**Background**

A network of public health laboratories buys mobile robots by tender, 150 a year. They carry crates, open containers and load instruments beside staff. Base, torso, controller and hands are already chosen. Each robot still needs a pair of seven-axis robotic arms, which the laboratories' own technicians will maintain.

**Goals**

- Each arm holds 7 kg in its tool face at full stretch, for short spells, and 5 kg with its centre 100 mm beyond the tool face.
- Reach from shoulder centre to tool face: at least 640 mm.
- Every joint turns at 150°/s or more. The elbow folds forward at least 100°, and the tool turns about its own axis at least 150° each way.
- With power lost, the arms hold their load.
- Parts that wear can be changed with hand tools.
- Price aim: €30,000 a pair.

**Constraints**

- Pair with hanging arms: at most 750 mm wide, for doorways, and at most 30 kg.
- Supply: 48 V, 800 W for the pair. The controller gives each arm separate feeds for drives (15 A), safety circuits, logic and hand, and a CAN FD bus.
- Torso: two upright faces 120 mm apart, each with ten M6 threads on a 98 mm circle, a 6 mm dowel and a plug 36 mm off the axis.
- Hand: a 67 mm spigot, 8 mm long, with a 3 mm pin at 24 mm radius. Its sides take two M4 dog points, opposite each other, and two pairs of M4 screws, all 4.5 mm below the tool face.
- Indoors, 0 to 45 °C. No cable outside the covers, and no opening that lets a finger reach electrics.
- ISO 10218-1 applies.

# The design

## What a stretched arm asks of each joint

I set the reach at 714 mm: 268 from shoulder to elbow, 266 to the wrist, 180 to the tool face. Held out level, the payload alone puts 7 × 9.81 × 0.714 = 49 N m on the shoulder, 31 on the elbow (lever 446 mm) and 12.4 on the wrist (180 mm). With the arm's own estimated weight, that becomes 78, 41 and 14 N m. The second load, 5 kg at 280 mm from the wrist, gives 13.7 N m, or about 15 with the arm's own weight.

With the arm straight out sideways, the held load puts 78 + 20.5 × 9.81 × 0.207 = 120 N m on the torso face. At the shoulder's peak torque this grows to about 120 × 203 / 78 = 310 N m. The worst M6 then pulls 4 × 310 / (10 × 0.098) = 1,270 N, against about 9,000 N of preload in a grade 8.8 screw.

## Seven axes in a person's proportions

Three axes cross at the shoulder centre and three at the wrist centre, with the elbow between them. The elbow can swing aside while the hand stays still.

| Choice | Taken | Weighed | Why it loses |
|---|---|---|---|
| Joint | motor, reducer and brake on one hollow axis | motor beside the reducer, with a belt | 88 + 62 = 150 mm across, against a 98 mm barrel |
| Shoulder reducer | size 25, 81.5 N m | size 20, 52 N m | even at 640 mm reach the shoulder asks about 70 N m |
| Wrist | roll, pitch, roll | pitch and yaw | with the wrist bent, no joint turns the tool about its own axis |
| Elbow | one cheek | a cheek on each side | stiffer, but adds a cheek, a lid and a bearing, and shuts in the elbow's board |
| Wiring | one loose turn in each hollow joint | slip rings | ±175° needs no endless turning |

The elbow is where the price aim decides. One cheek costs stiffness and saves three pieces an arm.

## One joint in three sizes

All fourteen joints share one layout. From the output back come a 100:1 strain wave reducer with its crossed roller bearing, a frameless motor, a spring-applied brake, two encoder rings and a driver board. They are 88, 76 and 64 mm across, and 94, 80 and 62 mm deep to the back of the board.

| Joints | Needed, N m | Reducer rated / peak | Motor × 100, before losses | Brake × 100 |
|---|---|---|---|---|
| J1, J2 | 78 | 81.5 / 203 | 120 | 120 |
| J3, J4 | 41 | 52 / 107 | 75 | 70 |
| J5 to J7 | 15 | 16 / 45 | 30 | 40 |

The shoulder has only 4% in hand, so full stretch is for short spells. At 180°/s its motor turns at 3,000 rpm, and at 225°/s the small ones turn at 3,750. Lifting at full speed takes 78 × 3.14 = 245 W a shoulder. Two shoulders leave 310 W of the 800 for losses and the other joints.

## Frames that carry, covers that only cover

Housings slip over the joints with 4.9 mm walls. Paste fills the gap and carries heat into the frame. The shoulder's swing joint (J2) and the wrist's pitch joint (J6) each sit between two cheeks, the second on an idler bearing.

The shoulder's drive cheek takes all of J2's torque. At its middle screw row it is 50 wide and 13 thick, less two counterbored screw holes. Even the full 203 N m there gives about 105 MPa, against a yield of 240.

The elbow cheek works alone: 10 mm thick, with a boss, a rim and a heel under the barrel. The shoulder's peak torque puts an estimated 190 MPa into it. That is too near the yield of 6061, so it is 7075-T6, which yields at about 500.

The shoulder centre stands 207 mm from the torso face. J1's output lies 106 mm from that centre, and the other 101 mm hold the joint and its wires. Over the elbow caps, the pair is 2 × (60 + 207 + 67) = 668 mm wide.

## What 150 pairs a year allow

| Pieces | Material | Process and what it asks |
|---|---|---|
| Shoulder flange, tool cup | 6061-T6 | turned, milled, tumbled; round about one axis |
| Motor housings, end shields, lids, output tubes, elbow disc | 6061-T6 | turned; holes and notches after |
| Motor shafts | 42CrMo4 | turned, milled, ground on the journals |
| Housings, carriers, cheeks | 6061-T6 | milled; rounded inner corners |
| Elbow cheek | 7075-T6 | milled, painted |
| Heat blocks | 6063-T6 | sawn from a profile; one constant section |
| Shells, elbow cover | PC-ABS | moulded in soft tools; 2 mm walls, drafted |
| Elbow cap, shoulder guard | PA12 | printed; no tool |
| Driver board | FR4, six layers | etched, placed, reflowed |

Both arms use the same pieces, so each mould makes at least 300 a year. Slanted pockets for the screw heads run out toward the front, so the shell moulds need no slides there. Reducers, motors, brakes, bearings, encoder rings, plugs and screws are bought.

## Twelve wires through six hollow joints, four through the seventh

Six wires of 0.5 mm² carry the drive feed. Six of 0.25 mm² carry the safety, logic and hand feeds, and the bus. Laced, they are 5 mm across and bend at 15 mm. A tube of 15 mm bore turns with each output and keeps them off the fast shaft. A grommet in the board grips them on the fixed side and rubber sleeves on the moving side.

At 800 W the pair draws 8.3 A an arm, within the 15 A feed. The stop button cuts the drive and safety feeds, and every brake closes.

Two gap pads and aluminium blocks lead each board's heat into its joint. There is no fan.

## Building it, and getting back in

Each joint is built and run in on the bench. The arm then grows outward from the shoulder flange: housing, joint, cheeks, carrier, and so on to the tool cup. The trunk is threaded and plugged as each joint goes on. The elbow cap and most shells go on last.

A window in each neck lets a key reach the output screws while the next joint stays in. Reducer, brake and encoder rings come off with keys, a small spanner, a hook spanner, a peg key and circlip pliers. The motor bearings are pressed on their shaft, and also need a small blade for the retaining ring and a puller. A new reducer needs a new bonded output tube, and a new brake needs new heat blocks. So spares come as sets joined at the works, ready before the first service. The elbow's board is bared by taking off the upper arm's shells and the elbow cover, with the forearm still on.

## Against the brief

| Target | Verdict |
|---|---|
| 7 kg at full stretch | not shown yet: 78 of 81.5, 41 of 52, 14 of 16 N m, but the shoulder's 4% rests on the arm's estimated mass, so the arm must be weighed and the sum redone; length of spell and tilting load on the reducers' bearings to be tested |
| 5 kg, 100 mm out | open: about 15 of 16 N m at the wrist, too close for an estimate; the parts beyond J6 are to be weighed |
| Reach 640 mm | met: 714 |
| 150°/s | joints rated 180 and 225; to be tested under load |
| Elbow 100°, tool ±150° | met: 112° and ±175° |
| Holds without power | met: brakes 120, 70 and 40 N m, against 78, 41 and 15 |
| Hand-tool service | met with spares in sets joined at the works, at a higher price: reducer with tube and dowels, brake with heat blocks and pads, motor shaft with rotor, bearings and end shield, idler cheek with bearing. Only screws, circlips and threaded rings hold these sets, so hand tools change them; singly, a new reducer or brake would need bonding, motor bearings a puller, and the idler bearings are bonded in |
| 750 mm wide | met: 668 |
| 30 kg | 27 kg estimated; to be weighed |
| 48 V, 800 W; 0 to 45 °C | shoulders and elbows lifting together at full speed ask 2 × (78 + 41) × 3.14 = 750 W, and losses take that past 800; the controller must cap the pair's power, which the model lacks; the rest to be tested |
| Torso and hand interfaces | nominal sizes agree: ten holes on 98 mm, 6 mm dowel, socket at 36 mm; 67 mm mouth, 3 mm pin hole at 24 mm, side holes 4.5 mm down. Fits are still to be set, and the buyer must still be asked whether the hand's pin reaches over 5 mm past its spigot |
| No outside cable | met: the wires run inside tubes, frames and shells from torso plug to tool socket |
| Finger safety | a guard roofs the board in the open shoulder yoke; to be tested |
| ISO 10218-1 | missed so far: the range trip isn't proven as a safety-rated soft limit, and no axis has a hard stop; the rest to be tested |
| €30,000 | not costed, quotes still to be gathered; served by three joint sizes, shared pieces, soft moulds and the single elbow cheek |

Weak spots I accept, save for what is still open below:

- With the elbow's axis upright, 7 kg bends its cheek by an estimated 1.5 mm at the tool. This is still to be tested.
- No axis has a hard stop. The controller compares two encoders and trips the stop at the end of a range. An overrun could strike or trap someone, so this trip must be proven as a safety-rated soft limit to ISO 10218-1; an axis where that fails needs a hard stop, which may cost some range.
- The enclosed joints shed heat slowly, so the boards cut torque back from 90 °C in the winding. A stretched arm could then sink with its load, so the controller must first halt the arm and close its brakes, and keep it paused until it has cooled. That order isn't in the model yet, and has to be set and proven before release.
- The idler bearings are bonded into their cheeks.
- The tool face is not an ISO 9409-1 face, so other tools need an adapter.

Still open, and not yet in the model that follows:

- Proof of the range trip, or hard stops: holds up release. To be worked out are how far each loaded axis runs on after the trip, and how surely encoders, controller and stop relay act; for a hard stop, the blow that it must take.
- The controller's halt of a hot arm before the boards cut torque back: holds up release. To be set is the winding temperature, below 90 °C, at which it acts.
- The controller's cap on the pair's power, 800 W with losses: to be set and tested.
- Fits at the torso and hand, and the reach of the hand's pin: to be settled with the buyer.

design.py (build123d, millimetres) builds the pieces and their assembly, and ends with product, the parts list, where each made piece names the folder of its shop programs. Part 1 of 3:

FILE: design.py
"""A pair of seven-axis arms for a humanoid torso: hollow strain wave joints in milled frames, under moulded shells.

Both arms have the same pieces; but for the fork's shells, the left is the right turned half round.
Arm coordinates: origin at the shoulder centre, the hanging arm along -z, +x toward the torso.
Joint coordinates: origin in the output face, the output looking along +z, the bus inlet toward +x.
"""
import functools
import math
from bisect import bisect
from collections import defaultdict
from itertools import accumulate
from types import SimpleNamespace as Sizes

from build123d import *


# ---- Skeleton and pose
SHOULDER_X = 267
MOUNT = 207  # shoulder centre to the mounting face
UPPER_ARM, FOREARM, HAND = 268, 266, 180
SHOULDER_PITCH, ELBOW_BEND = 25, 8
J1_FACE, J2_FACE, J3_FACE = 106, 52, 143  # output faces from the shoulder centre
J4_FACE, J5_FACE = 44, 149  # from the elbow centre
J6_FACE, J7_FACE = 38.5, 159  # from the wrist centre
PAYLOAD = 7  # in the tool face; the wrist allows 5 kg with its centre 100 mm out, and 4 kg at 170 mm

# ---- Threads: pitch, clearance hole, counterbore, the head's diameter and its key
THREAD = {2.5: Sizes(pitch=0.45, clear=2.9, sink=5, head=4.5, socket=2), 3: Sizes(pitch=0.5, clear=3.4, sink=6, head=5.5, socket=2.5),
          4: Sizes(pitch=0.7, clear=4.5, sink=7.5, head=7, socket=3), 5: Sizes(pitch=0.8, clear=5.5, sink=9.5, head=8.5, socket=4),
          6: Sizes(pitch=1, clear=6.6, sink=11, head=10, socket=5)}
FIT, BOND, SNUG, SLIDE = 0.03, 0.04, 0.02, 0.1  # play of a pilot, of a bonded seat, of an idler's ring or a dowel's free end, and of a part that only slides in
CLOSE = 0.01  # play of each of the three fits that centre the wave generator in its reducer
PRESS, LEAD = 0.01, 0.5  # grip of a ground journal (k5) or dowel (m6), lead-in chamfer

# ---- Joint modules in three sizes. Depths: gear to the reducer's flange, spline to the end of its spigot, roller to the back of its output bearing
LARGE = Sizes(name="L", gear_size=25, series="long cup", d=88, pilot=68, out_d=52, wall=8, gear=33, spline=39.5, roller=17, out_t=8.5, cup=63, wave=7,
              bolt=4, bolts=8, bolt_pcd=80, bolt_l=35, keeper_angles=(11.25, 146.25), hub=5, hubs=8, hub_pcd=40, hub_depth=7.5, dowel=4,
              body=72, shield=71.6, stator=62, gap=44, stack=18, brake_plate=6, brake_nm=1.2,
              rated=81.5, peak=203, speed=180, motor_nm=1.2, gear_grams=(590, 190, 140), motor_grams=(310, 110), brake_grams=(160, 35))
MEDIUM = Sizes(name="M", gear_size=20, series="long cup", d=76, pilot=60, out_d=44, wall=7, gear=28, spline=33, roller=15, out_t=7, cup=51, wave=6,
               bolt=3, bolts=8, bolt_pcd=69, bolt_l=30, keeper_angles=(11.25, 146.25), hub=4, hubs=8, hub_pcd=32, hub_depth=6, dowel=3,
               body=76, shield=71.6, stator=62, gap=44, stack=12, brake_plate=4, brake_nm=0.7,
               rated=52, peak=107, speed=180, motor_nm=0.75, gear_grams=(440, 115, 70), motor_grams=(225, 75), brake_grams=(130, 22))
SMALL = Sizes(name="S", gear_size=17, series="short cup", d=64, pilot=48, out_d=42, wall=7, gear=18, spline=21, roller=12, out_t=12, cup=43, wave=4.5,
              bolt=3, bolts=6, bolt_pcd=57, bolt_l=20, keeper_angles=(15, 135), hub=3, hubs=6, hub_pcd=35, hub_depth=9, dowel=3,
              body=64, shield=63.6, stator=50, gap=35, stack=8, brake_plate=2, brake_nm=0.4,
              rated=16, peak=45, speed=225, motor_nm=0.3, gear_grams=(160, 115, 30), motor_grams=(105, 25), brake_grams=(85, 12))
RATIO = 100
RUNNING_GAP, PASTE_GAP = 1, 0.1  # the output face stands this far out of the fixed wall; heat paste fills the gap between a joint and its frame
HOUSING_FLANGE, END_TURNS, SEAL_R = 9, 3.5, 1.5  # the O-ring lies this far outside the reducer's spigot
SHIELD_T, SHIELD_SPIGOT, SHIELD_RING, SHIELD_HUB = 2.5, 2.5, 1.7, 35
BEARING_BORE, BEARING_D, BEARING_W = 25, 32, 4  # 6705
JOURNAL, BEARING_SEAT = BEARING_BORE + PRESS, BEARING_D + CLOSE  # the front bearing floats; the brake's plate clamps the rear one in the end shield
BEARING_INNER, BEARING_OUTER = 27, 30.4  # shoulders for the inner and the outer ring
SHAFT_BORE, SHAFT_END, SHAFT_FLAT, COLLAR_D = 19, 24, 11.2, 30
CLIP_T, CLIP_GROOVE_D, CLIP_GROOVE_W = 1.2, 22.9, 1.3  # DIN 471 24 x 1.2
SPIRAL_D, SPIRAL_T = 27.3, 1.15  # a ring without lugs in a like groove holds the rear bearing on the shaft, against the wave generator's pull
KEY_W, KEY_L, KEY_DEPTH = 3, 8, 1.8  # DIN 6885 A 3 x 3 x 8
TUBE_BORE, TUBE_D, TUBE_HEAD, TUBE_SUNK, TUBE_PROUD = 15, 18, 22, 4, 3
FELT_BORE, FELT_T, FELT_GAP = 17.5, 2, 1.5  # the felt ring between reducer and shaft end keeps grease from the encoders
BRAKE_BODY, BRAKE_L, BRAKE_BORE = 50, 8, 30
DISC_FLOAT = 0.5  # before and behind the hub: the springs push the disc onto the counter plate, with 0.3 of wear too, before it nears the rear bearing's ring
RING_GAP = 1.3  # under the board, which is 0.4 under the chips. Each ring is screwed on with thread lock until its lip meets the end of shaft or tube
MOTOR_RING = Sizes(d=44.5, chip_r=18.4, thread=SHAFT_END, pitch=0.75, seat=5.2, hub=9)  # 32 pairs of 2 mm poles, for the iC-MU200
OUTPUT_RING = Sizes(d=29, chip_r=11.25, thread=TUBE_D, pitch=0.5, seat=2, hub=4)  # 32 pairs of 1.28 mm poles, for the iC-MU
SPANNER_PIN, SPANNER_AT, SPANNER_DEPTH, PEG_R = 2, 3.7, 3, 8.7  # a hook spanner turns the motor ring by its rim, a peg key the output ring by its lip; both keep off the tracks
POST_PCD, POST_L, POST_STUDS, POST_ANGLES = 57, 14, (6, 10), (0, 120, 240)
SHIELD_PCD, SHIELD_ANGLES, SHIELD_GRIP = 67, (30, 150, 270), 4
BOARD_D, BOARD_BORE, BOARD_T, BOARD_HOLE = 63, 15, 1.6, 2.7
HEAT_BLOCK = Sizes(bore=BRAKE_BODY + 0.4, d=62, span=39, angles=(146.25, 213.75), edge=0.5)  # under the half bridges, between the motor's plug and the standoffs
PAD_T, PAD_GAP = 1.5, 1.2  # the gap pad on each block, and what the board squeezes it to
BUNDLE_D, GROMMET_D, GROMMET_H, SLACK_R = 5, 18, 1, 3.2  # the trunk's twelve wires together; they lie in each tube in one loose turn, which a twist winds or unwinds by half
BUNDLE_BEND, BUNDLE_LEAN = 3 * BUNDLE_D, -4.5  # laced, from a tube's mouth to its last grip; before a bend it leans to the far side of the tube
POWER = Sizes(name="Bus socket", socket=(9.2, 16, 2), d=1.4, inlet=10, outlet=90)  # Pico-Lock, latched plug in socket; wire, place of the inlet across, angle of the outlet
SIGNAL = Sizes(name="Signal socket", socket=(7.7, 12.8, 2), d=1, inlet=-6.6, outlet=270)
INLET_AT, OUTLET_AT, PLUG_PROUD = 20.5, 17, 1.5  # where the wires leave the plugs: inlets look outward, outlets to the grommet
MOTOR_SOCKET, SOCKET_R, MOTOR_ANGLE = (5, 11.5, 9), 27.8, 180  # MR30, 19 long when mated: the board's socket drops onto the stator's plug
PLUG_NOTCH, STATOR_LUG = MOTOR_SOCKET[1] + 2 * SLIDE, 2  # the plug's foot is a lug that clocks the stator in its housing; the plug clocks end shield and brake, and so the board
MOTOR_PINS = [(0, across, 1.7) for across in (3.5, 0, -3.5)]  # outward, across, hole
BRAKE_LEAD = Sizes(name="Brake socket", socket=(4.5, 4.2, 1.6), angle=314, finish="yellow rubber")  # Pico-EZmate, on top of the board
SENSOR_LEAD = Sizes(name="Sensor socket", socket=(4.5, 5.4, 1.6), angle=298, finish="red rubber")
LEAD_D, LEAD_R, LEAD_SOCKET_R, LEAD_NOTCH, BOARD_NOTCH, BOARD_NOTCH_R = 0.8, 30.2, 25, 6, 2, 29.7
BOARD_CLOCK = 90  # the board is drawn with its motor socket on +y
KEEPER_L, KEEPER_FLOOR, DOWEL_L, NECK_DOWEL_L = 8, 3.5, 8, 16

for s in (LARGE, MEDIUM, SMALL):  # depths behind the output face
    s.race = s.cup + 5
    s.seat = RUNNING_GAP + s.wall
    s.front_at = s.spline + 0.5
    s.stator_at = s.front_at + BEARING_W + 0.5
    s.stack_at = s.stator_at + END_TURNS
    s.stator_end = s.stack_at + s.stack + END_TURNS
    s.shield_at = s.stator_end + 0.5
    s.brake_at = s.shield_at + SHIELD_T
    s.groove_at = s.brake_at + SPIRAL_T + SLIDE - CLIP_GROOVE_W
    s.post_at = s.brake_at + s.brake_plate
    s.board_at = s.post_at + POST_L
    s.parts_at = s.board_at + BOARD_T
    s.bore, s.barrel = s.d + 2 * PASTE_GAP, s.d + 10
    s.clock_angle = s.keeper_angles[0] + 90  # of the dowel on the fixed side
    s.lid_pcd = (s.bore + s.barrel) / 2

# ---- Shoulder flange
FLANGE_D, FLANGE_T, NECK_D, NECK_BORE = 111, 4.5, 83, LARGE.body
MOUNT_PCD, MOUNT_HOLE, MOUNT_HOLES, MOUNT_DOWEL = 98, 6.6, 10, 6  # for M6 and the torso's dowel
NECK_HEAD, NECK_TAPER = 12, 5
PORT_W, PORT_L, PORT_R, PORT_ANGLE = 22, 10.5, 2.5, 36
BASE_SOCKET = Sizes(at=36, w=7, l=20, depth=13, mouth=6, ears=29, ear_d=8, t=2)  # behind the port, its mouth toward the torso and its flange screwed into the mounting face
SOCKET_PLAY, SOCKET_ROOM, SOCKET_TAP = 0.2, 7, 7  # round it and over its flange; behind it for its leads; its screws' threads

# ---- Housings across the arm: a barrel for one joint, a neck to the output of the joint before it
HUB_FLOOR, NECK_WALL, NECK_FILLET, CABLE_SLOT, CHANNEL_W, CABLE_NOTCH, LID_ANGLES = 7, 5, 10, 7, 6, 12, (45, 135, 225, 315)
KEY_WINDOW, KEY_WINDOW_L = 26, 34  # in each neck: a key reaches the hub screws while the next joint stays in
SHOULDER_HOUSING = Sizes(joint=LARGE, on=LARGE, centre=J2_FACE, reach=J1_FACE, length=96.5, neck_bore=50, flank=31, clock=0, rim=2.5, lid=True, slot=None)
ELBOW_HOUSING = Sizes(joint=MEDIUM, on=MEDIUM, centre=J4_FACE, reach=UPPER_ARM - J3_FACE, length=88, neck_bore=40, flank=23, clock=22.5, rim=1, lid=False, slot=94)
WRIST_HOUSING = Sizes(joint=SMALL, on=SMALL, centre=J6_FACE, reach=FOREARM - J5_FACE, length=71.5, neck_bore=42, flank=24, clock=0, rim=1, lid=True, slot=86)
for h in (SHOULDER_HOUSING, ELBOW_HOUSING, WRIST_HOUSING):
    h.neck_r, h.window = h.neck_bore / 2 + NECK_WALL, h.reach - HUB_FLOOR - 4 - KEY_WINDOW_L / 2
    h.notch_at = max(h.joint.parts_at, h.centre + h.neck_r - 0.2)  # the floor of the notch by which the trunk enters the barrel
SHOULDER_LID = Sizes(housing=SHOULDER_HOUSING, crown=7, flange=2.5, spigot=4, bearing_d=37, bearing_w=7, shoulder=28, lip=34.6, notches=())
WRIST_LID = Sizes(housing=WRIST_HOUSING, crown=2, flange=2, spigot=3, bearing_d=BEARING_D, bearing_w=BEARING_W, shoulder=BEARING_INNER, lip=BEARING_OUTER,
                  notches=(0, 90, 180, 270))  # in the spigot: one passes the trunk, whichever way the lid goes on
IDLER_LIP = 1  # the idler bearing's shoulder in its cheek

# ---- Carriers along the arm, and the cheeks that are screwed to their pads. Rows and dowels count from the carrier's open end
UPPER_CARRIER = Sizes(joint=MEDIUM, face=J3_FACE, length=77, tab=0, pad=45, pad_w=50, pad_l=44, pads=(0, 180), screw=6, across=18, rows=(7, 22, 37), dowel=5, dowels=[(0, 7), (0, 37)])
FOREARM_CARRIER = Sizes(joint=SMALL, face=J5_FACE, length=73, tab=22, pad=39, pad_w=50, pad_l=38, pads=(0,), screw=5, across=18, rows=(6, 19, 32), dowel=5, dowels=[(0, 6), (0, 32)])
HAND_CARRIER = Sizes(joint=SMALL, face=J7_FACE, length=71, tab=0, pad=J6_FACE, pad_w=38, pad_l=32, pads=(0, 180), screw=4, across=12, rows=(6, 26), dowel=4, dowels=[(12, 16), (-12, 16)])
TAB_AT = 24  # the forearm carrier's tab, for two of the shell's screws, begins this far behind the axis
SHOULDER_CHEEK = Sizes(joint=LARGE, face=J2_FACE, carrier=UPPER_CARRIER, lid=SHOULDER_LID, t=6, steps=[(96, 2)], grip=3, screw_l=12, r=40, taper=UPPER_CARRIER.rows[1], slot=(46, 65), channel=None)  # steps: from where on, the outer face's height; taper: how far down the foot the leg narrows; slot and channel's floor: for the trunk
ELBOW_CHEEK = Sizes(joint=MEDIUM, face=J4_FACE, carrier=FOREARM_CARRIER, t=10, steps=[(66, 7.5), (88, 3.5)], grip=4, screw_l=14, r=50, slot=(51.5, 71), channel=6.5)  # it carries the forearm alone; its edge is the black band
WRIST_CHEEK = Sizes(joint=SMALL, face=J6_FACE, carrier=HAND_CARRIER, lid=WRIST_LID, t=5, steps=[], grip=4, screw_l=10, r=24, taper=0, slot=(56, 74), channel=2.5)
CHEEK_DOWEL_L, DOWEL_SLOT = 10, 1
FOOT_R, FOOT_FILLET = 64, 8  # each shoulder cheek thickens to its foot in a cove round J2's axis
HEEL_R, HEEL_DEPTH, HEEL_FILLET, HEEL_GAP = 57.5, 11, 10, 1  # under the elbow's barrel its cheek thickens inward, in a cove that runs out all round the head
THROAT_R, STRIP_W = 14, 43  # between its head and its leg; outside, only a strip of the leg keeps the full height
BOSS_D, BOSS_H, BOSS_GRIP = 72, 7, 10.5  # its boss under the cap
RIM_D, RIM_BORE, RIM_H, RIM_FILLET, WEB_ANGLE = 93.6, 88, 4, 1, 34  # its rim; toward the leg a web ties it to the boss
CATCH_D, CATCH_W, CATCH_CUTTER = 89.6, 2, 7  # the groove for the cap's hooks
SLEEVE_L, GRIP_D = 5, 8  # rubber round the trunk in the slots
GUARD_ROOF = [(-45, -61.5), (-3, -55), (2, -55), (45, -62.4)]  # passes 1 under the drum, and under the barrel at both ends of the shoulder's swing
GUARD_HALF, GUARD_WALL, GUARD_FLOOR, GUARD_ANGLES = 36, 1.2, 2, (65, -65)

# ---- Tool cup: no ISO 9409-1 face. A hand's or adapter's spigot is clocked by a pin, caught by two dog points and screwed on by two pairs of M4 from the sides
CUP_D, CUP_MOUTH, CUP_FLOOR_D, CUP_DEPTH, CUP_LIP, CUP_HOLE, CUP_SET_AT, CUP_EDGE = 76, 67, 53, 13, 8, 20, 4.5, 1.2
CUP_SET_ANGLES, CUP_SIDE_ANGLES = (0, 180), (82, 98, 262, 278)
CUP_PIN, CUP_PIN_R, CUP_PIN_DEPTH = 3, 24, 4  # the pin hole's depth
TOOL_SOCKET = Sizes(back=10, collar=2, mouth=11, lug_w=3, lug_r=12, seal_bore=17.5, cord=1.5, squeezed=1.2)  # its lug lies in a slot that points to the pin hole
SOCKET_SEAT = TUBE_PROUD + TOOL_SOCKET.squeezed + TOOL_SOCKET.collar
SHOULDER_Z = (UPPER_ARM * math.cos(math.radians(SHOULDER_PITCH)) + (FOREARM + HAND) * math.cos(math.radians(SHOULDER_PITCH + ELBOW_BEND))
              + (CUP_D / 2 - CUP_EDGE) * math.sin(math.radians(SHOULDER_PITCH + ELBOW_BEND)))  # the cups' rims lie at z = 0

# ---- Shells. Rows: station, the two sides, depth to the front, the corner's two radii, and its fullness (2 is an ellipse)
WALL, SEAM, PARTING = 2, 1, 0.1  # the backs mirror the fronts and part from them along the sides
SIDE_DRAFT, END_DRAFT, SHUT_OFF, RUN_OUT = 1.5, 0.7, 3, 8  # degrees, the last where the mould's halves meet; how far a shell's room runs on past an open end
COVE, CREASE = WALL / 2, 15  # the radius inside, where two walls meet at more than so many degrees
POCKET_D, BOSS_WALL, BOSS_FLOOR, STUD_L, SUNK_D, SHELL_DRILL = 6.4, 1.5, 1.7, 5, 6.8, 3.8  # slanted pockets run out toward the front to leave a mould without slides
RIB_T, TAB_W, TAB_L, TAB_PLAY, TAB_STAGGER = 1.2, 3, 3, 0.15, 2  # staggered ribs reach over each parting and hold the halves flush
SEAM3, SEAM5, NOSE = 135, 143, 170  # from shoulder, elbow and wrist centre
BARREL_END, DRUM_R, DRUM_HALF = 164, 54, 36
BARREL_ROWS = [(0, -54, 54, 44, 54, 5, 2), (16, -51.8, 52.5, 45, 52, 10, 2), (34, -49.5, 52.5, 47.5, 51, 26, 2), (52, -48, 52, 50, 50, 45, 2),
               (72, -48, 51.5, 51, 49.5, 51, 2), (100, -51, 51.5, 51.5, 51.2, 51.5, 2), (128, -51.5, 51, 51.5, 51.2, 51.5, 2), (BARREL_END, -49, 49, 49, 49, 49, 2)]
RELIEF = [(-12, -19), (67, -19), (69, 10), (58, 60), (-12, 60)]  # where the shoulder's cheek swings over the barrel
RELIEF_R, RELIEF_DRAFT, RELIEF_BLEND = 11, 14, 12  # behind the cheek its wall blends into the one round the dome
DRUM_SCREW_Y, DRUM_SCREW_ANGLE, DRUM_RIBS = 27, 208, 2.9  # the screw that clamps the drum's free end through two ribs
SHOULDER_ROWS = [(0, -53.8, 53.8, 67.4, 53.8, 24, 2.55), (-12, -53.8, 53.8, 67.4, 53.8, 24, 2.55), (-40, -53, 54.6, 67.2, 52.5, 31, 2.5), (-62, -55.5, 55.5, 66.5, 54, 50, 2.5),
                 (-78, -53.5, 59, 66, 55, 58, 2.5), (-100, -52.5, 54, 64, 53, 58, 2.5), (-118, -52.5, 53, 57, 52.7, 57, 2.1), (SEAM / 2 - SEAM3, -53.5, 53.5, 53.5, 53.5, 53.5, 2)]
YOKE_HALF, YOKE_DEPTH, YOKE_SLOPE, YOKE_R, ARMPIT_TOP = 37, 71, 8, 20, -8
SWING_IN, SWING_OUT = 15, 190
DOME_SCREWS = [(-16, 31.5), (16, 31.5)]
UPPER_ROWS = [(-SEAM3 - SEAM / 2, -53.5, 53.5, 53.5, 53.5, 53.5, 2), (-160, -53.8, 53.8, 53.6, 53.8, 53.6, 2), (-178, -55, 55, 54, 55, 54, 2.05),
              (-200, -57.2, 57.2, 54, 54, 50, 2.2), (-222, -58.8, 58.8, 54, 46, 42, 2.4), (-236, -59, 59, 54, 44, 40, 2.4)]
SCOOP = [(-58, -161.5), (-38, -181), (-25.3, -226)]  # an arc, from the front to the elbow
ELBOW_R, ELBOW_HALF, ELBOW_EDGE, ELBOW_GAP = 50, 67, 12, 1.2
DISC_D, DISC_T, DISC_EYE, GROOVE_D = 60, 1.5, 32, 73
COVER_SCREW_X, COVER_SCREW_ANGLE, COVER_RIM_R, COVER_RIBS = 38, 18, 50.5, (15, 21, 130)  # each screw clamps through two ribs
HOOK_W, HOOK_T, HOOK_BARB, CAP_NOTCH = 14, 1.4, 0.5, 2.2  # pushed on with about 60 N, pried off with 25 at a notch that the bent elbow bares
SADDLE_AT = -205  # a rib stands the upper arm's shell on the neck
FOREARM_ROWS = [(-30, -59, 58, 50, 56, 46, 2.3), (-55, -59, 57.5, 50, 50, 42, 2.3), (-80, -57, 55, 50, 40, 36, 2.3), (-100, -54.2, 52, 49.6, 37, 34, 2.2),
                (-124, -50.8, 49.5, 49.2, 48, 47, 2.1), (SEAM / 2 - SEAM5, -49, 49, 49, 49, 49, 2)]
FACET, FACET_R = [(-26.8, -43.4), (-49.6, -101)], 330  # the hollow face under the elbow
CUFF_TOP = FOREARM - SEAM5 - SEAM / 2
CUFF_ROWS = [(CUFF_TOP, -49, 49, 49, 49, 49, 2), (106, -48.8, 48.8, 48.8, 48.8, 48.8, 2), (85, -49.6, 49.6, 48.8, 49.6, 48.8, 2.15),
             (60, -51, 51, 48.8, 51, 48.8, 2.4), (38, -51.5, 51.5, 48.8, 51.5, 48.8, 2.5)]
CUFF_FACET_AT, CUFF_FACET_ANGLE, ARCH = (-48.8, 87.5), 27, (-45.5, 45.5, 40, 45.5, 40, 2.7)
ARCH_LIP = 60  # degrees between the facet and the arch's wall behind it
BLOCK_R, BLOCK_HALF, BLOCK_EDGE = 40.5, 36.5, 2.6
BLOCK_SCREW_X, BLOCK_SCREW_ANGLE, BLOCK_RISE = 27, 8, 0.25  # the second screw of each half, under the drum, where the raised bore lies closest on the barrel
BLOCK_ROWS = [(84, -38.5, 38.5, 35.5, 24, 24, 2.2), (70, -38.5, 38.5, 33.5, 18, 17, 2.2), (54, -38.5, 38.5, 30.2, 11, 10, 2.1), (40, -38.5, 38.5, 27.8, 7, 7, 2),
              (35, -38, 38, 27.3, 6, 6, 2), (30, -36, 36, 27.2, 4, 4, 2), (22, -35.5, 35.5, 27.2, 4, 4, 2)]
FORK_ROWS = [(0, -50.5, 50.5, 30.5, 9, 9, 2), (-25, -50.5, 50.5, 35, 9.5, 10, 2), (-55, -50.8, 50.8, 39.5, 10, 11, 2), (-80, -51, 51, 41, 12, 12, 2), (-98, -51, 51, 41, 26, 18, 2),
             (-115, -50.6, 50.6, 41, 41, 27, 2), (-126, -48.8, 48.8, 41, 46, 35, 2), (-138, -42.6, 42.6, 41, 42.6, 41, 2), (-150, -41.6, 41.6, 41, 41.6, 41, 2), (-NOSE, -41.6, 41.6, 41, 41.6, 41, 2)]
WINDOW_HALF, WINDOW_DEPTH, WINDOW_R, PRONG_ROOM = 39, 56, 8, 27.5  # the room in each prong ends this far over the wrist's axis
FORK_SCREWS, FORK_BOSS_AT, FORK_SPACER, INSERT_L = [(-11, -68), (11, -68)], 30.5, 65, 4  # from the back
FORK_RIB_AT, FORK_RIB_FROM = -32, 8  # ribs that hug the cheeks near the wrist, clear of the trunk

# Screws that hold shells on frames: station, angle from the front toward the torso, the frame's radius there, and the spacer on it
BARREL_SCREWS = [(101.5, 45, SHOULDER_HOUSING.neck_r, 15)]
SHOULDER_SCREWS = [(-124, 37, MEDIUM.barrel / 2, 0)]
UPPER_SCREWS = [(-147, side * 31.5, ELBOW_HOUSING.neck_r, 22) for side in (1, -1)]
FOREARM_SCREWS = [(-124.5, 30, SMALL.barrel / 2, 0), (-62, 70, SMALL.barrel / 2, 15)]
CUFF_SCREWS = [(112.5, 39, WRIST_HOUSING.neck_r, 15), (50, 70, WRIST_HOUSING.neck_r, 22)]
BLOCK_SCREWS = [(77, 0, WRIST_HOUSING.flank, 0)]
NOSE_SCREWS = [(station, 0, SMALL.barrel / 2, 0) for station in (-104, -146)]  # on the back only
COVER_SCREWS = [(COVER_SCREW_X, 90 + side * COVER_SCREW_ANGLE, MEDIUM.barrel / 2, 0) for side in (1, -1)]


# ---- Modelling helpers
def polar(r, angle):
    return r * math.cos(math.radians(angle)), r * math.sin(math.radians(angle))


def slope(degrees):
    return math.tan(math.radians(degrees))


def circle_of(pcd, count, start=None):
    """Places on a bolt circle; unless told otherwise they straddle the x axis."""
    return [polar(pcd / 2, (180 / count if start is None else start) + k * 360 / count) for k in range(count)]


def at_angles(pcd, angles):
    return [polar(pcd / 2, a) for a in angles]


def rod(d, start, way, length):
    return Solid.make_cylinder(d / 2, length, Plane(origin=start, z_dir=way))


def drill(d, z, depth, places, way=-1):
    """Holes along z in the piece that is being built."""
    add([rod(d, (x, y, z), (0, 0, way), depth) for x, y in places], mode=Mode.SUBTRACT)


def core_depth(m, depth):
    return depth + math.ceil(4 * THREAD[m].pitch) / 2


def tapped(m, start, way, depth):
    """A blind thread, and the core hole that runs on under it."""
    return [rod(m, start, way, depth), rod(m - THREAD[m].pitch, start, way, core_depth(m, depth))]


def tap(m, z, depth, places, way=-1):
    for x, y in places:
        add(tapped(m, (x, y, z), (0, 0, way), depth), mode=Mode.SUBTRACT)


def broken(corners):
    """An outline (r, z) in which each corner that has a third number is chamfered by it."""
    points = []
    for before, corner, after in zip(corners[-1:] + corners, corners, corners[1:] + corners[:1]):
        if len(corner) == 2:
            points.append(corner)
            continue
        for other in (before, after):
            share = corner[2] / math.dist(corner[:2], other[:2])
            points.append((corner[0] + (other[0] - corner[0]) * share, corner[1] + (other[1] - corner[1]) * share))
    return points


def turn(corners, mode=Mode.ADD):
    """Revolves an outline (r, z) about z."""
    with BuildSketch(Plane.XZ) as outline:
        Polygon(*broken(corners), align=None)
    revolve(outline.sketch, Axis.Z, mode=mode)


def ring(inner, outer, low, high, edge=0):
    """The outline of a ring, by its diameters."""
    return [(d / 2, z, edge) if edge else (d / 2, z) for d, z in ((inner, low), (outer, low), (outer, high), (inner, high))]


# ---- Joint module: the made pieces
def housing_outline(s):
    floor, wall, rear = -s.front_at, -s.front_at - BEARING_W, -s.shield_at
    body = [((s.body - SLIDE) / 2, -s.gear - HOUSING_FLANGE), ((s.body - SLIDE) / 2, rear, LEAD)]
    outside = [(s.d / 2, -s.gear, 0.3), (s.d / 2, -s.gear - HOUSING_FLANGE, 0.3), *body] if s.d > s.body else [(s.d / 2, -s.gear, 0.3), (s.d / 2, rear, LEAD)]
    return [(BEARING_SEAT / 2, floor, 0.3), (s.race / 2, floor), (s.race / 2, -s.gear, 0.3), *outside,
            (s.stator / 2, rear, LEAD), (s.stator / 2, -s.stack_at), (s.stator / 2 - 1.5, -s.stack_at, 0.3), (s.stator / 2 - 1.5, wall), (BEARING_SEAT / 2, wall, 0.3)]


def clock_at(s):
    return polar(s.bolt_pcd / 2, s.clock_angle)


def clock_slot(s, z, depth):
    """The slot for the dowel that clocks a joint; it points to the axis, and leaves the centring to the pilot."""
    with BuildSketch(Plane.XY.offset(z)) as slot:
        with Locations(clock_at(s)):
            SlotCenterToCenter(DOWEL_SLOT / 2, s.dowel + SNUG, rotation=s.clock_angle)
    extrude(slot.sketch, -depth, mode=Mode.SUBTRACT)


def notch(angle, start, width, radius, low, high):
    """An open notch from the radius start out through the rim, its inner corners rounded."""
    with BuildSketch(Plane.XY.offset(low)) as outline:
        with Locations(Rot(0, 0, angle) * Pos(start, 0)):
            RectangleRounded(20, width, radius, align=(Align.MIN, Align.CENTER))
    extrude(outline.sketch, high - low, mode=Mode.SUBTRACT)


def shield_screws(s):
    """Where the end shield is fastened: the small joint's standoffs do it, the others have screws of their own."""
    return at_angles(POST_PCD, POST_ANGLES) if s is SMALL else at_angles(SHIELD_PCD, SHIELD_ANGLES)


def make_motor_housing(s):
    with BuildPart() as housing:
        turn(housing_outline(s))
        if s is LARGE:  # J1 is bolted to the neck through every other hole, and dowelled through the flange
            drill(s.bolt, -s.gear, HOUSING_FLANGE, circle_of(s.bolt_pcd, s.bolts))
            drill(THREAD[s.bolt].clear, -s.gear, HOUSING_FLANGE, circle_of(s.bolt_pcd, s.bolts, 0))
            clock_slot(s, -s.gear, HOUSING_FLANGE)
        else:
            tap(s.bolt, -s.gear, 7.5, circle_of(s.bolt_pcd, s.bolts))
        tap(3, -s.gear, 6, at_angles(s.bolt_pcd, s.keeper_angles))
        tap(2.5, -s.shield_at, 6.5, shield_screws(s), 1)
        notch(MOTOR_ANGLE, s.stator / 2 - 6, PLUG_NOTCH, 2.5, -s.shield_at, END_TURNS - s.shield_at)  # for the stator's lug
    return housing.part


def shield_outline(s):
    """z = 0 lies on the motor housing; the bearing's seat opens to the back."""
    spigot, lip = (s.stator - FIT) / 2, BEARING_W - SHIELD_T
    return [(BEARING_OUTER / 2, SHIELD_SPIGOT), (spigot, SHIELD_SPIGOT, LEAD), (spigot, 0), (s.shield / 2, 0, 0.3), (s.shield / 2, -SHIELD_T, 0.3),
            (BEARING_SEAT / 2, -SHIELD_T, 0.3), (BEARING_SEAT / 2, lip), (BEARING_OUTER / 2, lip)]


def shield_notches(s):
    """Angle, inner radius and width: for the motor's plug and for the lead of its sensor."""
    inner = s.stator / 2 - 4.5
    return [(MOTOR_ANGLE, min(inner, SOCKET_R - 5), PLUG_NOTCH), (SENSOR_LEAD.angle, inner, LEAD_NOTCH)]


def shield_holes(s):
    return shield_screws(s) + ([] if s is SMALL else at_angles(POST_PCD, POST_ANGLES))


def make_end_shield(s):
    with BuildPart() as shield:
        turn(shield_outline(s))
        turn(ring(SHIELD_HUB, s.stator - 2 * SHIELD_RING, 0, SHIELD_SPIGOT), Mode.SUBTRACT)  # room for the end turns
        drill(THREAD[2.5].clear, SHIELD_SPIGOT, SHIELD_SPIGOT + SHIELD_T, shield_holes(s))
        for angle, start, width in shield_notches(s):
            notch(angle, start, width, 2.5, -SHIELD_T, SHIELD_SPIGOT)
    return shield.part


def shaft_ends(s):
    return -s.out_t - FELT_GAP, MOTOR_RING.seat - s.board_at


def wave_seat(s):
    """From the front journal to the circlip."""
    return -s.front_at - 0.2, s.wave - s.spline


def shaft_outline(s, stock=0):
    """stock: what the lathe leaves on the diameters that are ground."""
    (front, rear), (low, high) = shaft_ends(s), wave_seat(s)
    nose, wave, journal, shoulder = (SHAFT_END - SLIDE) / 2, (SHAFT_END - CLOSE + stock) / 2, (JOURNAL + stock) / 2, (BEARING_INNER - BOND) / 2
    return [(SHAFT_BORE / 2, front, 0.3), (nose, front, 0.3), (nose, high + CLIP_GROOVE_W), (wave, high + 0.3), (wave, low), (journal, low, 0.25),
            (journal, -s.front_at - BEARING_W), (shoulder, -s.front_at - BEARING_W), (shoulder, 2 - s.stack_at), (COLLAR_D / 2, 2 - s.stack_at), (COLLAR_D / 2, -s.stack_at),
            (shoulder, -s.stack_at), (shoulder, BEARING_W - s.brake_at, 0.3), (journal, BEARING_W - s.brake_at), (journal, -s.groove_at, 0.25),
            (SHAFT_END / 2, -s.groove_at), (SHAFT_END / 2, rear, LEAD), (SHAFT_BORE / 2, rear, 0.3)]


def shaft_flats(s):
    """From and to: the flats that drive the wave generator and the brake."""
    front, rear = shaft_ends(s)
    return [(wave_seat(s)[0], front), (rear, -s.groove_at)]


def key_at(s):
    return -s.stack_at - 1 - KEY_L / 2


def make_motor_shaft(s):
    with BuildPart() as shaft:
        turn(shaft_outline(s))
        for low in (wave_seat(s)[1], -s.groove_at - CLIP_GROOVE_W):
            turn(ring(CLIP_GROOVE_D, BEARING_BORE, low, low + CLIP_GROOVE_W), Mode.SUBTRACT)
        for low, high in shaft_flats(s):
            with Locations((SHAFT_FLAT, 0, low)):
                Box(5, 20, high - low, align=(Align.MIN, Align.CENTER, Align.MIN), mode=Mode.SUBTRACT)
        with BuildSketch(Plane.YZ.offset(BEARING_INNER / 2 - KEY_DEPTH)):
            with Locations((0, key_at(s))):
                SlotOverall(KEY_L, KEY_W, rotation=90)
        extrude(amount=KEY_W, mode=Mode.SUBTRACT)
    return shaft.part


def tube_outline(s):
    rear, head, tube = OUTPUT_RING.seat - s.board_at, (TUBE_HEAD - FIT) / 2, (TUBE_D - BOND) / 2
    return [(TUBE_BORE / 2, TUBE_PROUD, 1), (head, TUBE_PROUD, LEAD), (head, -TUBE_SUNK, 0.3), (tube, -TUBE_SUNK), (tube, rear, 0.3), (TUBE_BORE / 2, rear, LEAD)]


def make_output_tube(s):
    """Guards the cables, pilots the next link and brings the output's angle back to the board."""
    with BuildPart() as tube:
        turn(tube_outline(s))
    return tube.part


def heat_sketch():
    b = HEAT_BLOCK
    with BuildSketch() as outline:
        Polygon((0, 0), polar(b.d, -b.span / 2), polar(b.d, b.span / 2), align=None)
        Circle(b.d / 2, mode=Mode.INTERSECT)
        Circle(b.bore / 2, mode=Mode.SUBTRACT)
        fillet(outline.vertices(), b.edge)
    return outline.sketch


def make_heat_block(length=POST_L - PAD_GAP):
    """A sawn profile that leads the board's heat into the brake's plate; the gap pad on it has the same outline."""
    with BuildPart() as block:
        extrude(heat_sketch(), length, dir=(0, 0, 1))
    return block.part


def on_board(r, angle):
    """A place of the joint, in the coordinates of the board, which lies face down in it."""
    return polar(r, -angle - BOARD_CLOCK)


def make_driver_board():
    """Its underside looks at the encoder rings."""
    with BuildPart() as board:
        with BuildSketch():
            Circle(BOARD_D / 2)
            Circle(BOARD_BORE / 2, mode=Mode.SUBTRACT)
            with Locations([on_board(POST_PCD / 2, a) for a in POST_ANGLES]):
                Circle(BOARD_HOLE / 2, mode=Mode.SUBTRACT)
            for outward, across, hole in MOTOR_PINS:
                with Locations(Rot(0, 0, -MOTOR_ANGLE - BOARD_CLOCK) * Pos(SOCKET_R + outward, across)):
                    Circle(hole / 2, mode=Mode.SUBTRACT)
            for lead in (BRAKE_LEAD, SENSOR_LEAD):
                with Locations(Rot(0, 0, -lead.angle - BOARD_CLOCK) * Pos(BOARD_NOTCH_R + 3, 0)):
                    SlotCenterToCenter(6, BOARD_NOTCH, mode=Mode.SUBTRACT)
        extrude(amount=BOARD_T)
    return board.part


def dowel_at(s, clock=0):
    return polar(s.hub_pcd / 2, 180 + clock)


def output_outline(s, play=0):
    out, race, cup = s.out_d / 2 + play, s.race / 2 + play, s.cup / 2 + play
    neck, front, back = play - min(s.out_t - 1, s.seat), play - s.seat - 1, -s.roller - play
    return [(out, 0), (out, neck), (cup, neck), (cup, front), (race, front), (race, back), (cup, back), (cup, -s.spline)]


def make_circular_spline(s):
    """The reducer's fixed part, with the outer ring of its crossed roller bearing."""
    pilot, spigot, seal, room = (s.pilot - FIT) / 2, (s.race - CLOSE) / 2, s.race / 2 + SEAL_R, output_outline(s, 0.05)
    with BuildPart() as spline:
        turn([(room[0][0], -RUNNING_GAP), *room[1:], (spigot, -s.spline, 0.3), (spigot, -s.gear), (s.d / 2, -s.gear, 0.3), (s.d / 2, -s.seat, LEAD), (pilot, -s.seat), (pilot, -RUNNING_GAP, LEAD)])
        turn(ring(2 * seal - 1.4, 2 * seal + 1.4, -s.gear, 0.8 - s.gear), Mode.SUBTRACT)
        drill(THREAD[s.bolt].clear, -s.seat, s.gear, circle_of(s.bolt_pcd, s.bolts) + (circle_of(s.bolt_pcd, s.bolts, 0) if s is LARGE else []))
        drill(THREAD[3].clear, -s.seat, s.gear, at_angles(s.bolt_pcd, s.keeper_angles))
        drill(5.8, -s.seat, s.gear - s.seat - KEEPER_FLOOR, at_angles(s.bolt_pcd, s.keeper_angles))
        drill(s.dowel, -s.seat, s.gear, [clock_at(s)])
    return spline.part


def make_flexspline(s):
    """The reducer's output, with the inner ring of its crossed roller bearing."""
    inner = s.cup / 2 - 0.6
    with BuildPart() as spline:
        turn([(TUBE_HEAD / 2, 0, 0.3), *output_outline(s), (inner, -s.spline), (inner, -s.out_t), (TUBE_D / 2, -s.out_t), (TUBE_D / 2, -TUBE_SUNK), (TUBE_HEAD / 2, -TUBE_SUNK)])
        drill(s.hub, 0, s.hub_depth, circle_of(s.hub_pcd, s.hubs))
        drill(s.dowel, 0, DOWEL_L / 2, [dowel_at(s)])
    return spline.part


def flatted_bore(d, low, high):
    with BuildSketch(Plane.XY.offset(low)) as bore:
        Circle(d / 2)
        with Locations((SHAFT_FLAT + SNUG, 0)):
            Rectangle(5, 20, align=(Align.MIN, Align.CENTER), mode=Mode.SUBTRACT)
    extrude(bore.sketch, high - low, mode=Mode.SUBTRACT)


def make_wave_generator(s):
    """Its hub stands on the front bearing's inner ring."""
    with BuildPart() as generator:
        turn(ring(SHAFT_BORE, s.cup - 1.3, -s.spline, wave_seat(s)[1], LEAD))
        turn(ring(SHAFT_BORE, BEARING_INNER, -s.front_at, 1 - s.spline))
        flatted_bore(SHAFT_END, -s.front_at, 0)
    return generator.part


def make_circlip():
    """As it sits in its groove, the eyes over the shaft's flat."""
    r = CLIP_GROOVE_D / 2
    with BuildPart() as clip:
        with BuildSketch():
            with Locations((-0.7, 0)):
                Circle(r + 2.3)
            with Locations((r + 2.2, 2.9), (r + 2.2, -2.9)):
                Circle(2.2)
                Circle(1, mode=Mode.SUBTRACT)
            Circle(r, mode=Mode.SUBTRACT)
            Rectangle(2 * r, 1.6, align=(Align.MIN, Align.CENTER), mode=Mode.SUBTRACT)
        extrude(amount=CLIP_T)
    return clip.part


def make_spiral_ring():
    """As it sits in its groove; its two turns are drawn as one."""
    with BuildPart() as clip:
        turn(ring(CLIP_GROOVE_D, SPIRAL_D, -SPIRAL_T, 0))
        Box(SPIRAL_D, 1.6, 4 * SPIRAL_T, align=(Align.MIN, Align.CENTER, Align.CENTER), mode=Mode.SUBTRACT)
    return clip.part


def make_stator(s):
    """The stack between its potted end turns, which hold a thermistor and carry the motor's plug on a lug."""
    bore, turns, top, low = s.gap / 2, s.stator / 2 - 2, -s.stack_at, -s.stack_at - s.stack
    thick, wide, tall = MOTOR_SOCKET
    with BuildPart() as stator:
        turn([(bore, top), (bore + 0.7, top), (bore + 0.7, -s.stator_at), (turns, -s.stator_at, 1), (turns, top), ((s.stator - BOND) / 2, top, 0.3), ((s.stator - BOND) / 2, low),
              (turns, low), (turns, -s.stator_end, 0.3), (bore + 0.7, -s.stator_end), (bore + 0.7, low), (bore, low)])
        with BuildSketch(Plane.YZ.rotated((0, 0, MOTOR_ANGLE)).offset(turns - 2)):
            Polygon(*broken([(-wide / 2, -s.stator_end), (wide / 2, -s.stator_end), (wide / 2, low - 1, LEAD), (-wide / 2, low - 1, LEAD)]), align=None)
        extrude(amount=max(SOCKET_R + thick / 2, s.stator / 2 + STATOR_LUG) - turns + 2)
        with Locations(Rot(0, 0, MOTOR_ANGLE) * Pos(SOCKET_R, 0, -s.stator_end)):
            Box(thick, wide, s.board_at - tall - s.stator_end, align=(Align.CENTER, Align.CENTER, Align.MAX))
    return stator.part


def make_rotor(s):
    with BuildPart() as rotor:
        turn(ring(BEARING_INNER, s.gap - 1, -s.stack_at - s.stack - 1, -s.stack_at, 0.3))
        Box(BEARING_INNER / 2 - KEY_DEPTH + KEY_W + 0.1, KEY_W + 0.02, 200, align=(Align.MIN, Align.CENTER, Align.CENTER), mode=Mode.SUBTRACT)
    return rotor.part


def make_key():
    with BuildPart() as key:
        with BuildSketch(Plane.YZ):
            SlotOverall(KEY_L, KEY_W, rotation=90)
        extrude(amount=KEY_W)
    return key.part


def make_brake(s):
    """Counter plate, armature and magnet; z = 0 is the face on the end shield."""
    back, room = -s.brake_plate - BRAKE_L, -s.brake_plate - 1.2
    with BuildPart() as brake:
        turn([(BRAKE_BORE / 2, 0), (s.shield / 2, 0), (s.shield / 2, -s.brake_plate), (BRAKE_BODY / 2, -s.brake_plate), (BRAKE_BODY / 2, back, LEAD), (BRAKE_BORE / 2, back),
              (BRAKE_BORE / 2, room), (19, room), (19, -1.5), (BRAKE_BORE / 2, -1.5)])
        drill(THREAD[2.5].clear, 0, s.brake_plate, shield_screws(s))
        for angle, _, width in shield_notches(s):
            notch(angle, BRAKE_BODY / 2 + 0.1, width, 0.2, -s.brake_plate, 0)
        if s is not SMALL:
            drill(2.5, 0, s.brake_plate, at_angles(POST_PCD, POST_ANGLES))
            drill(THREAD[2.5].sink + 0.4, -SHIELD_GRIP, 3, shield_screws(s))
    return brake.part


def make_brake_disc(s):
    """It slides on the shaft's flat, clear of the rear bearing's ring and of the motor's encoder ring."""
    low, hub = -s.brake_plate - 1.15, BRAKE_BORE / 2 - 1
    start, end = -SPIRAL_T - SLIDE - DISC_FLOAT, s.brake_at - s.board_at + MOTOR_RING.hub + DISC_FLOAT
    with BuildPart() as disc:
        turn([(SHAFT_BORE / 2, start), (hub, start), (hub, -1.55), (18.5, -1.55), (18.5, low), (hub, low), (hub, end), (SHAFT_BORE / 2, end)])
        flatted_bore(SHAFT_END + BOND, end, 0)
    return disc.part


def make_motor_ring():
    """The motor's magnetic scale on its threaded hub; z = 0 is the board's underside."""
    e, hollow, floor = MOTOR_RING, OUTPUT_RING.d / 2 + 0.4, OUTPUT_RING.hub + 0.4
    with BuildPart() as scale_ring:
        turn([(e.thread / 2, e.hub), (14, e.hub), (14, 5.5), (e.d / 2, 5.5), (e.d / 2, RING_GAP), (hollow, RING_GAP), (hollow, floor),
              (SHAFT_BORE / 2, floor), (SHAFT_BORE / 2, e.seat), (e.thread / 2, e.seat)])
        add([rod(SPANNER_PIN, (side * e.d / 2, 0, SPANNER_AT), (-side, 0, 0), SPANNER_DEPTH) for side in (1, -1)], mode=Mode.SUBTRACT)
    return scale_ring.part


def make_output_ring():
    e, lip = OUTPUT_RING, TUBE_BORE / 2 + 0.2
    with BuildPart() as scale_ring:
        turn([(e.thread / 2, e.hub), (e.d / 2, e.hub), (e.d / 2, RING_GAP), (lip, RING_GAP), (lip, e.seat), (e.thread / 2, e.seat)])
        Box(2 * PEG_R, SPANNER_PIN, 2 * e.hub, mode=Mode.SUBTRACT)
    return scale_ring.part


def make_bearing_ring(bore, outside, width, outer, shoulder):
    """Either ring of a sealed ball bearing; the outer one carries the balls and seals."""
    with BuildPart() as race:
        turn([(shoulder / 2 + 0.05, 0.3), (outside / 2 - 1.2, 0.3), (outside / 2 - 1.2, 0), (outside / 2, 0, 0.3), (outside / 2, width, 0.3), (outside / 2 - 1.2, width),
              (outside / 2 - 1.2, width - 0.3), (shoulder / 2 + 0.05, width - 0.3)] if outer else [(bore / 2, 0, 0.3), (shoulder / 2, 0), (shoulder / 2, width), (bore / 2, width, 0.3)])
    return race.part


def make_o_ring(r, cord=1):
    with BuildPart() as seal:
        Torus(r, cord / 2)
    return seal.part


def make_sleeve(bore, outside, length):
    """A felt ring, or a cut length of rubber hose."""
    with BuildPart() as sleeve:
        turn(ring(bore, outside, -length / 2, length / 2))
    return sleeve.part


def make_grommet():
    """It lines the board's hole and grips the trunk; z = 0 is the board's top."""
    seat, low = (BOARD_BORE - BOND) / 2, -BOARD_T - 0.5
    with BuildPart() as grommet:
        turn([(BUNDLE_D / 2, low, LEAD), (seat, low, 0.3), (seat, 0), (GROMMET_D / 2, 0), (GROMMET_D / 2, GROMMET_H, LEAD), (BUNDLE_D / 2, GROMMET_H, 1.2)])
    return grommet.part


def make_socket(sizes):
    """A keyed socket with its plug, as one block whose mouth looks to +x."""
    with BuildPart() as socket:
        Box(*sizes, align=(Align.CENTER, Align.CENTER, Align.MIN))
        chamfer(socket.edges().filter_by(Axis.X).group_by(Axis.Z)[-1], 0.5)
    return socket.part


def socket_screws():
    return [(BASE_SOCKET.at, side * BASE_SOCKET.ears / 2) for side in (1, -1)]

def make_base_socket():
    """A shell on a flange with two countersunk ears; z = 0 is its face. Its contacts are left out."""
    b = BASE_SOCKET
    with BuildPart() as socket:
        for span, width, depth in ((b.ears, b.ear_d, b.t), (b.l - b.w, b.w, b.depth)):
            with BuildSketch():
                with Locations((b.at, 0)):
                    SlotCenterToCenter(span, width, rotation=90)
            extrude(amount=-depth)
        with BuildSketch():
            with Locations((b.at, 0)):
                Trapezoid(b.l - 2.5, b.w - 2, 80, rotation=90)
        extrude(amount=-b.mouth, mode=Mode.SUBTRACT)
        with Locations(socket_screws()):
            CounterSinkHole(THREAD[3].clear / 2, SUNK_D / 2, b.t, 90)
    return socket.part


def lug_sketch(width):
    """The tool socket's lug, or its slot in the cup."""
    with BuildSketch() as outline:
        SlotCenterPoint((TOOL_SOCKET.lug_r - 2, 0), (TOOL_SOCKET.lug_r, 0), width)
    return outline.sketch


def make_tool_socket():
    """An O-ring on J7's output tube presses its collar against the cup, and its lug clocks it there. Its contacts are left out."""
    t = TOOL_SOCKET
    body, groove, collar, nose = (TUBE_BORE - SLIDE) / 2, t.seal_bore / 2, TUBE_HEAD / 2 - 0.2, (CUP_HOLE - 2 * SLIDE) / 2
    low, top = SOCKET_SEAT - t.collar, CUP_L - CUP_DEPTH - 0.2
    with BuildPart() as socket:
        turn([(0, -t.back), (body, -t.back, LEAD), (body, TUBE_PROUD + 0.3), (groove, TUBE_PROUD + 0.3), (groove, low), (collar, low), (collar, SOCKET_SEAT),
              (nose, SOCKET_SEAT), (nose, top, LEAD), (t.mouth / 2, top, LEAD), (t.mouth / 2, 0), (0, 0)])
        extrude(Pos(0, 0, low) * lug_sketch(t.lug_w - SLIDE), t.collar)
        Box(t.mouth / 2 + 1, 2, top, align=(Align.MIN, Align.CENTER, Align.MIN), mode=Mode.SUBTRACT)  # the plug's keyway
    return socket.part


def hex_socket(m, z, depth, across=None):
    with BuildSketch(Plane.XY.offset(z)) as key:
        RegularPolygon((across or THREAD[m].socket) / 2, 6, major_radius=False)
    extrude(key.sketch, -depth, mode=Mode.SUBTRACT)


def make_screw(m, length):
    """ISO 4762."""
    with BuildPart() as screw:
        turn([(0, -length), (m / 2, -length, 0.12 * m), (m / 2, 0), (THREAD[m].head / 2, 0), (THREAD[m].head / 2, m, 0.1 * m), (0, m)])
        hex_socket(m, m, 0.55 * m)
    return screw.part


def make_set_screw():
    """ISO 4028 M4 x 6, with a dog point."""
    with BuildPart() as screw:
        turn([(0, -6), (1.25, -6), (1.25, -5), (2, -5, 0.4), (2, 0, 0.3), (0, 0)])
        hex_socket(4, 0, 1.5, 2)
    return screw.part


def make_button_screw():
    """ISO 7380 M3 x 6."""
    with BuildPart() as screw:
        with BuildSketch(Plane.XZ):
            with BuildLine():
                Polyline((1.3, 1.65), (0, 1.65), (0, -6), (1.15, -6), (1.5, -5.65), (1.5, 0), (2.85, 0), (2.85, 0.25))
                ThreePointArc((2.85, 0.25), (2.2, 1.1), (1.3, 1.65))
            make_face()
        revolve(axis=Axis.Z)
        hex_socket(3, 1.65, 1.1, 2)
    return screw.part


def make_sunk_screw(length):
    """ISO 10642 M3."""
    with BuildPart() as screw:
        turn([(0, -length), (1.5, -length, 0.3), (1.5, -1.86), (3.36, 0), (0, 0)])
        hex_socket(3, 0, 1.1, 2)
    return screw.part


def make_standoff(m, across, length, stud):
    with BuildPart() as post:
        with BuildSketch():
            RegularPolygon(across / 2, 6, major_radius=False, rotation=30)
        extrude(amount=length)
        add(rod(m, (0, 0, 0), (0, 0, -1), stud))
        drill(m, length, 6, [(0, 0)])
    return post.part


def make_dowel(d, length):
    """ISO 2338 m6: pressed into one piece, free in the other."""
    r = (d + PRESS) / 2
    with BuildPart() as dowel:
        turn([(0, 0), (r, 0, 0.1 * d), (r, length, 0.1 * d), (0, length)])
    return dowel.part


def make_insert():
    with BuildPart() as insert:
        turn(ring(3, 4, -INSERT_L, 0))
    return insert.part


# ---- Frames
FLANGE_L = MOUNT - J1_FACE - LARGE.gear - HOUSING_FLANGE
PORT_AT = FLANGE_T - FLANGE_L + 0.3 + PORT_L / 2


def flange_outline():
    """z = 0 is the seat of J1's motor housing."""
    back, neck = FLANGE_T - FLANGE_L, NECK_D / 2
    return [(NECK_BORE / 2, 0, LEAD), (LARGE.d / 2, 0, LEAD), (LARGE.d / 2, -NECK_HEAD), (neck, -NECK_HEAD - NECK_TAPER), (neck, back), (FLANGE_D / 2, back, 0.8),
            (FLANGE_D / 2, -FLANGE_L, 0.8), (NECK_BORE / 2, -FLANGE_L, LEAD)]


def socket_pockets():
    """Between the centres of their ends, width and depth: for the base socket's flange, and for its shell and leads."""
    b = BASE_SOCKET
    return [(b.ears, b.ear_d + 2 * SOCKET_PLAY, b.t + SOCKET_PLAY), (b.l - b.w, b.w + 2 * SOCKET_PLAY, b.depth + SOCKET_ROOM)]


def make_shoulder_flange():
    with BuildPart() as flange:
        turn(flange_outline())
        drill(MOUNT_HOLE, FLANGE_T - FLANGE_L, FLANGE_T, circle_of(MOUNT_PCD, MOUNT_HOLES))
        drill(MOUNT_DOWEL, FLANGE_T - FLANGE_L, FLANGE_T, [polar(MOUNT_PCD / 2, 180)])
        tap(LARGE.bolt, 0, 8.5, circle_of(LARGE.bolt_pcd, LARGE.bolts, 0))
        clock_slot(LARGE, 0, DOWEL_L / 2 + 0.5)
        with BuildSketch(Plane.YZ.offset(30)):
            with Locations((0, PORT_AT)):
                RectangleRounded(PORT_W, PORT_L, PORT_R)
        extrude(amount=15, mode=Mode.SUBTRACT)
        for span, width, depth in socket_pockets():
            with BuildSketch(Plane.XY.offset(-FLANGE_L)):
                with Locations((BASE_SOCKET.at, 0)):
                    SlotCenterToCenter(span, width, rotation=90)
            extrude(amount=depth, mode=Mode.SUBTRACT)
        tap(3, BASE_SOCKET.t + SOCKET_PLAY - FLANGE_L, SOCKET_TAP, socket_screws(), 1)
    return flange.part


def joint_seat(s, length):
    """The bore that a joint slides into, its pilot, the sunk screws that hold it, and the slot for the dowel that clocks it."""
    turn([(0, 0), (s.pilot / 2, 0), (s.pilot / 2, LEAD - s.seat), (s.pilot / 2 + LEAD, -s.seat), (s.bore / 2, -s.seat), (s.bore / 2, LEAD - length),
          (s.bore / 2 + LEAD, -length), (0, -length)], Mode.SUBTRACT)
    drill(THREAD[s.bolt].clear, -RUNNING_GAP, s.wall, circle_of(s.bolt_pcd, s.bolts))
    drill(THREAD[s.bolt].sink, -RUNNING_GAP, s.bolt + 0.3, circle_of(s.bolt_pcd, s.bolts))
    clock_slot(s, -RUNNING_GAP, s.wall)


def hub_cuts(s, depth, clock=0):
    """What a link needs to sit on a joint's output, in that joint's coordinates: pilot, screw holes and dowel hole."""
    return [rod(TUBE_HEAD, (0, 0, 0), (0, 0, 1), depth), Solid.make_cone(TUBE_HEAD / 2 + LEAD, TUBE_HEAD / 2, LEAD), rod(s.dowel + SNUG, (*dowel_at(s, clock), 0), (0, 0, 1), depth),
            *(rod(THREAD[s.hub].clear, (x, y, 0), (0, 0, 1), depth) for x, y in circle_of(s.hub_pcd, s.hubs, clock + 180 / s.hubs))]


def hub_plane(h):
    """The joint before, in a housing's coordinates."""
    return Plane(origin=(h.reach, 0, -h.centre), x_dir=(0, 0, 1), z_dir=(-1, 0, 0))


def housing_sketch(h):
    """Barrel and neck, seen along the barrel."""
    with BuildSketch() as outline:
        Circle(h.joint.barrel / 2)
        Rectangle(h.reach, 2 * h.flank, align=(Align.MIN, Align.CENTER))
        fillet([v for v in outline.vertices() if 0 < v.X < h.reach - 1 and abs(abs(v.Y) - h.flank) < 0.01], NECK_FILLET)
    return outline.sketch


def on_drum(r, y, angle=DRUM_SCREW_ANGLE):
    """The plane r from J2's axis whose normal points outward; its x runs along that axis."""
    x, z = polar(1, angle)
    return Plane(origin=(r * x, y, r * z), x_dir=(0, 1, 0), z_dir=(x, 0, z))


def on_block(r):
    """The plane r from J6's axis for the screw in the block cover's drum."""
    y, z = polar(-1, 90 - BLOCK_SCREW_ANGLE)
    return Plane(origin=(BLOCK_SCREW_X, r * y, r * z), x_dir=(1, 0, 0), z_dir=(0, y, z))


def shell_threads(frame):
    """The M3 holes for shell screws in a frame: mouth, way in, and depth (None: through the wall)."""
    def inward(screws, place, sides=2, depth=None):
        planes = [Plane(place * radial(station, a, r).location) for station, angle, r, _ in screws for a in (180 - angle, angle)[:sides]]
        return [(at.origin, -at.z_dir, depth) for at in planes]

    if frame is UPPER_CARRIER or frame is FOREARM_CARRIER:
        return inward(SHOULDER_SCREWS if frame is UPPER_CARRIER else FOREARM_SCREWS, roll_place(frame).inverse())
    if frame is HAND_CARRIER:
        return inward(NOSE_SCREWS, roll_place(frame).inverse())
    into = cross_place(frame).inverse()
    if frame is SHOULDER_HOUSING:
        drum = [Plane(into * on_drum(LARGE.barrel / 2, side * DRUM_SCREW_Y).location) for side in (1, -1)]
        return inward(BARREL_SCREWS, into * ALONG_X, depth=STUD_L + 1) + [(at.origin, -at.z_dir, None) for at in drum]
    if frame is ELBOW_HOUSING:
        return inward(UPPER_SCREWS, into * Pos(0, 0, UPPER_ARM), depth=STUD_L + 1) + inward(COVER_SCREWS, into * COVER_PLACE, sides=1)
    drum = [Plane(into * Rot(0, 0, a) * on_block(SMALL.barrel / 2).location) for a in (0, 180)]
    return inward(CUFF_SCREWS[:1], into, depth=STUD_L + 1) + inward(CUFF_SCREWS[1:] + BLOCK_SCREWS, into) + [(at.origin, -at.z_dir, None) for at in drum]


def tap_for_shells(frame):
    for mouth, way, depth in shell_threads(frame):
        add(tapped(3, mouth - way, way, depth + 1) if depth else rod(3, mouth - way, way, NECK_WALL + 2), mode=Mode.SUBTRACT)


ALONG_X = Rot(0, 90, 0)  # lays a body that is lofted along z onto the shoulder's axis
COVER_PLACE = Location(Plane(origin=(0, 0, 0), x_dir=(0, 0, 1), z_dir=(1, 0, 0)))


def cross_place(h):
    """A joint across the arm, from the centre where its axis crosses the one before."""
    if h is SHOULDER_HOUSING:
        return Location(Plane(origin=(0, -h.centre, 0), x_dir=(1, 0, 0), z_dir=(0, -1, 0)))
    return Location(Plane(origin=(-h.centre, 0, 0), x_dir=(0, 0, 1), z_dir=(-1, 0, 0)))


def roll_place(c):
    """A joint along the arm, from the centre above it; its inlet looks toward the driving cheek."""
    return Location(Plane(origin=(0, 0, -c.face), x_dir=(0, -1, 0) if c is UPPER_CARRIER else (-1, 0, 0), z_dir=(0, 0, -1)))


def make_cross_housing(h):
    s, neck_r = h.joint, h.neck_r
    with BuildPart() as neck:
        extrude(Pos(0, 0, -h.centre) * housing_sketch(h), neck_r + 1, both=True)
        with Locations((s.barrel / 2 + 1, 0, -h.centre)):
            Box(h.reach, s.barrel, s.barrel, align=(Align.MIN, Align.CENTER, Align.CENTER), mode=Mode.SUBTRACT)
    with BuildPart() as stem:
        extrude(Pos(0, 0, -h.centre) * housing_sketch(h), neck_r + 1, both=True)
        add(rod(2 * neck_r, (0, 0, -h.centre), (1, 0, 0), h.reach), mode=Mode.INTERSECT)
    with BuildPart() as housing:
        turn([(0, -RUNNING_GAP), (s.barrel / 2, -RUNNING_GAP, h.rim), (s.barrel / 2, -h.length), (0, -h.length)])
        add([neck.part, stem.part])
        joint_seat(s, h.length)
        add(rod(h.neck_bore, (h.reach - HUB_FLOOR, 0, -h.centre), (-1, 0, 0), h.reach + s.barrel), mode=Mode.SUBTRACT)  # runs out through the barrel, for a straight driver
        add([hub_plane(h) * cut for cut in hub_cuts(h.on, HUB_FLOOR, h.clock)], mode=Mode.SUBTRACT)
        with BuildSketch(Plane.XY.offset(-h.length)):
            with Locations((h.window, 0)):
                SlotOverall(KEY_WINDOW_L, KEY_WINDOW)
        extrude(amount=h.length - h.centre, mode=Mode.SUBTRACT)
        if h.lid:
            tap(2.5, -h.length, 7, at_angles(s.lid_pcd, LID_ANGLES), 1)
        if h.slot:
            with BuildSketch(Plane.XY.offset(-h.length)):
                with Locations(((s.barrel / 2 + 5 + h.slot) / 2, 0)):
                    SlotOverall(h.slot - s.barrel / 2 - 5, CABLE_SLOT)
            extrude(amount=h.length - h.centre - h.neck_bore / 2 + 1, mode=Mode.SUBTRACT)
            with BuildSketch(Plane.XY.offset(-h.length)):
                with Locations((s.barrel / 2, 0)):
                    SlotCenterToCenter(20, CABLE_SLOT)
            extrude(amount=h.length - h.notch_at, mode=Mode.SUBTRACT)
        tap_for_shells(h)
    return housing.part


def idler_at(lid):
    """From the barrel's end to the idler bearing."""
    return 2 * lid.housing.centre - lid.housing.length + IDLER_LIP
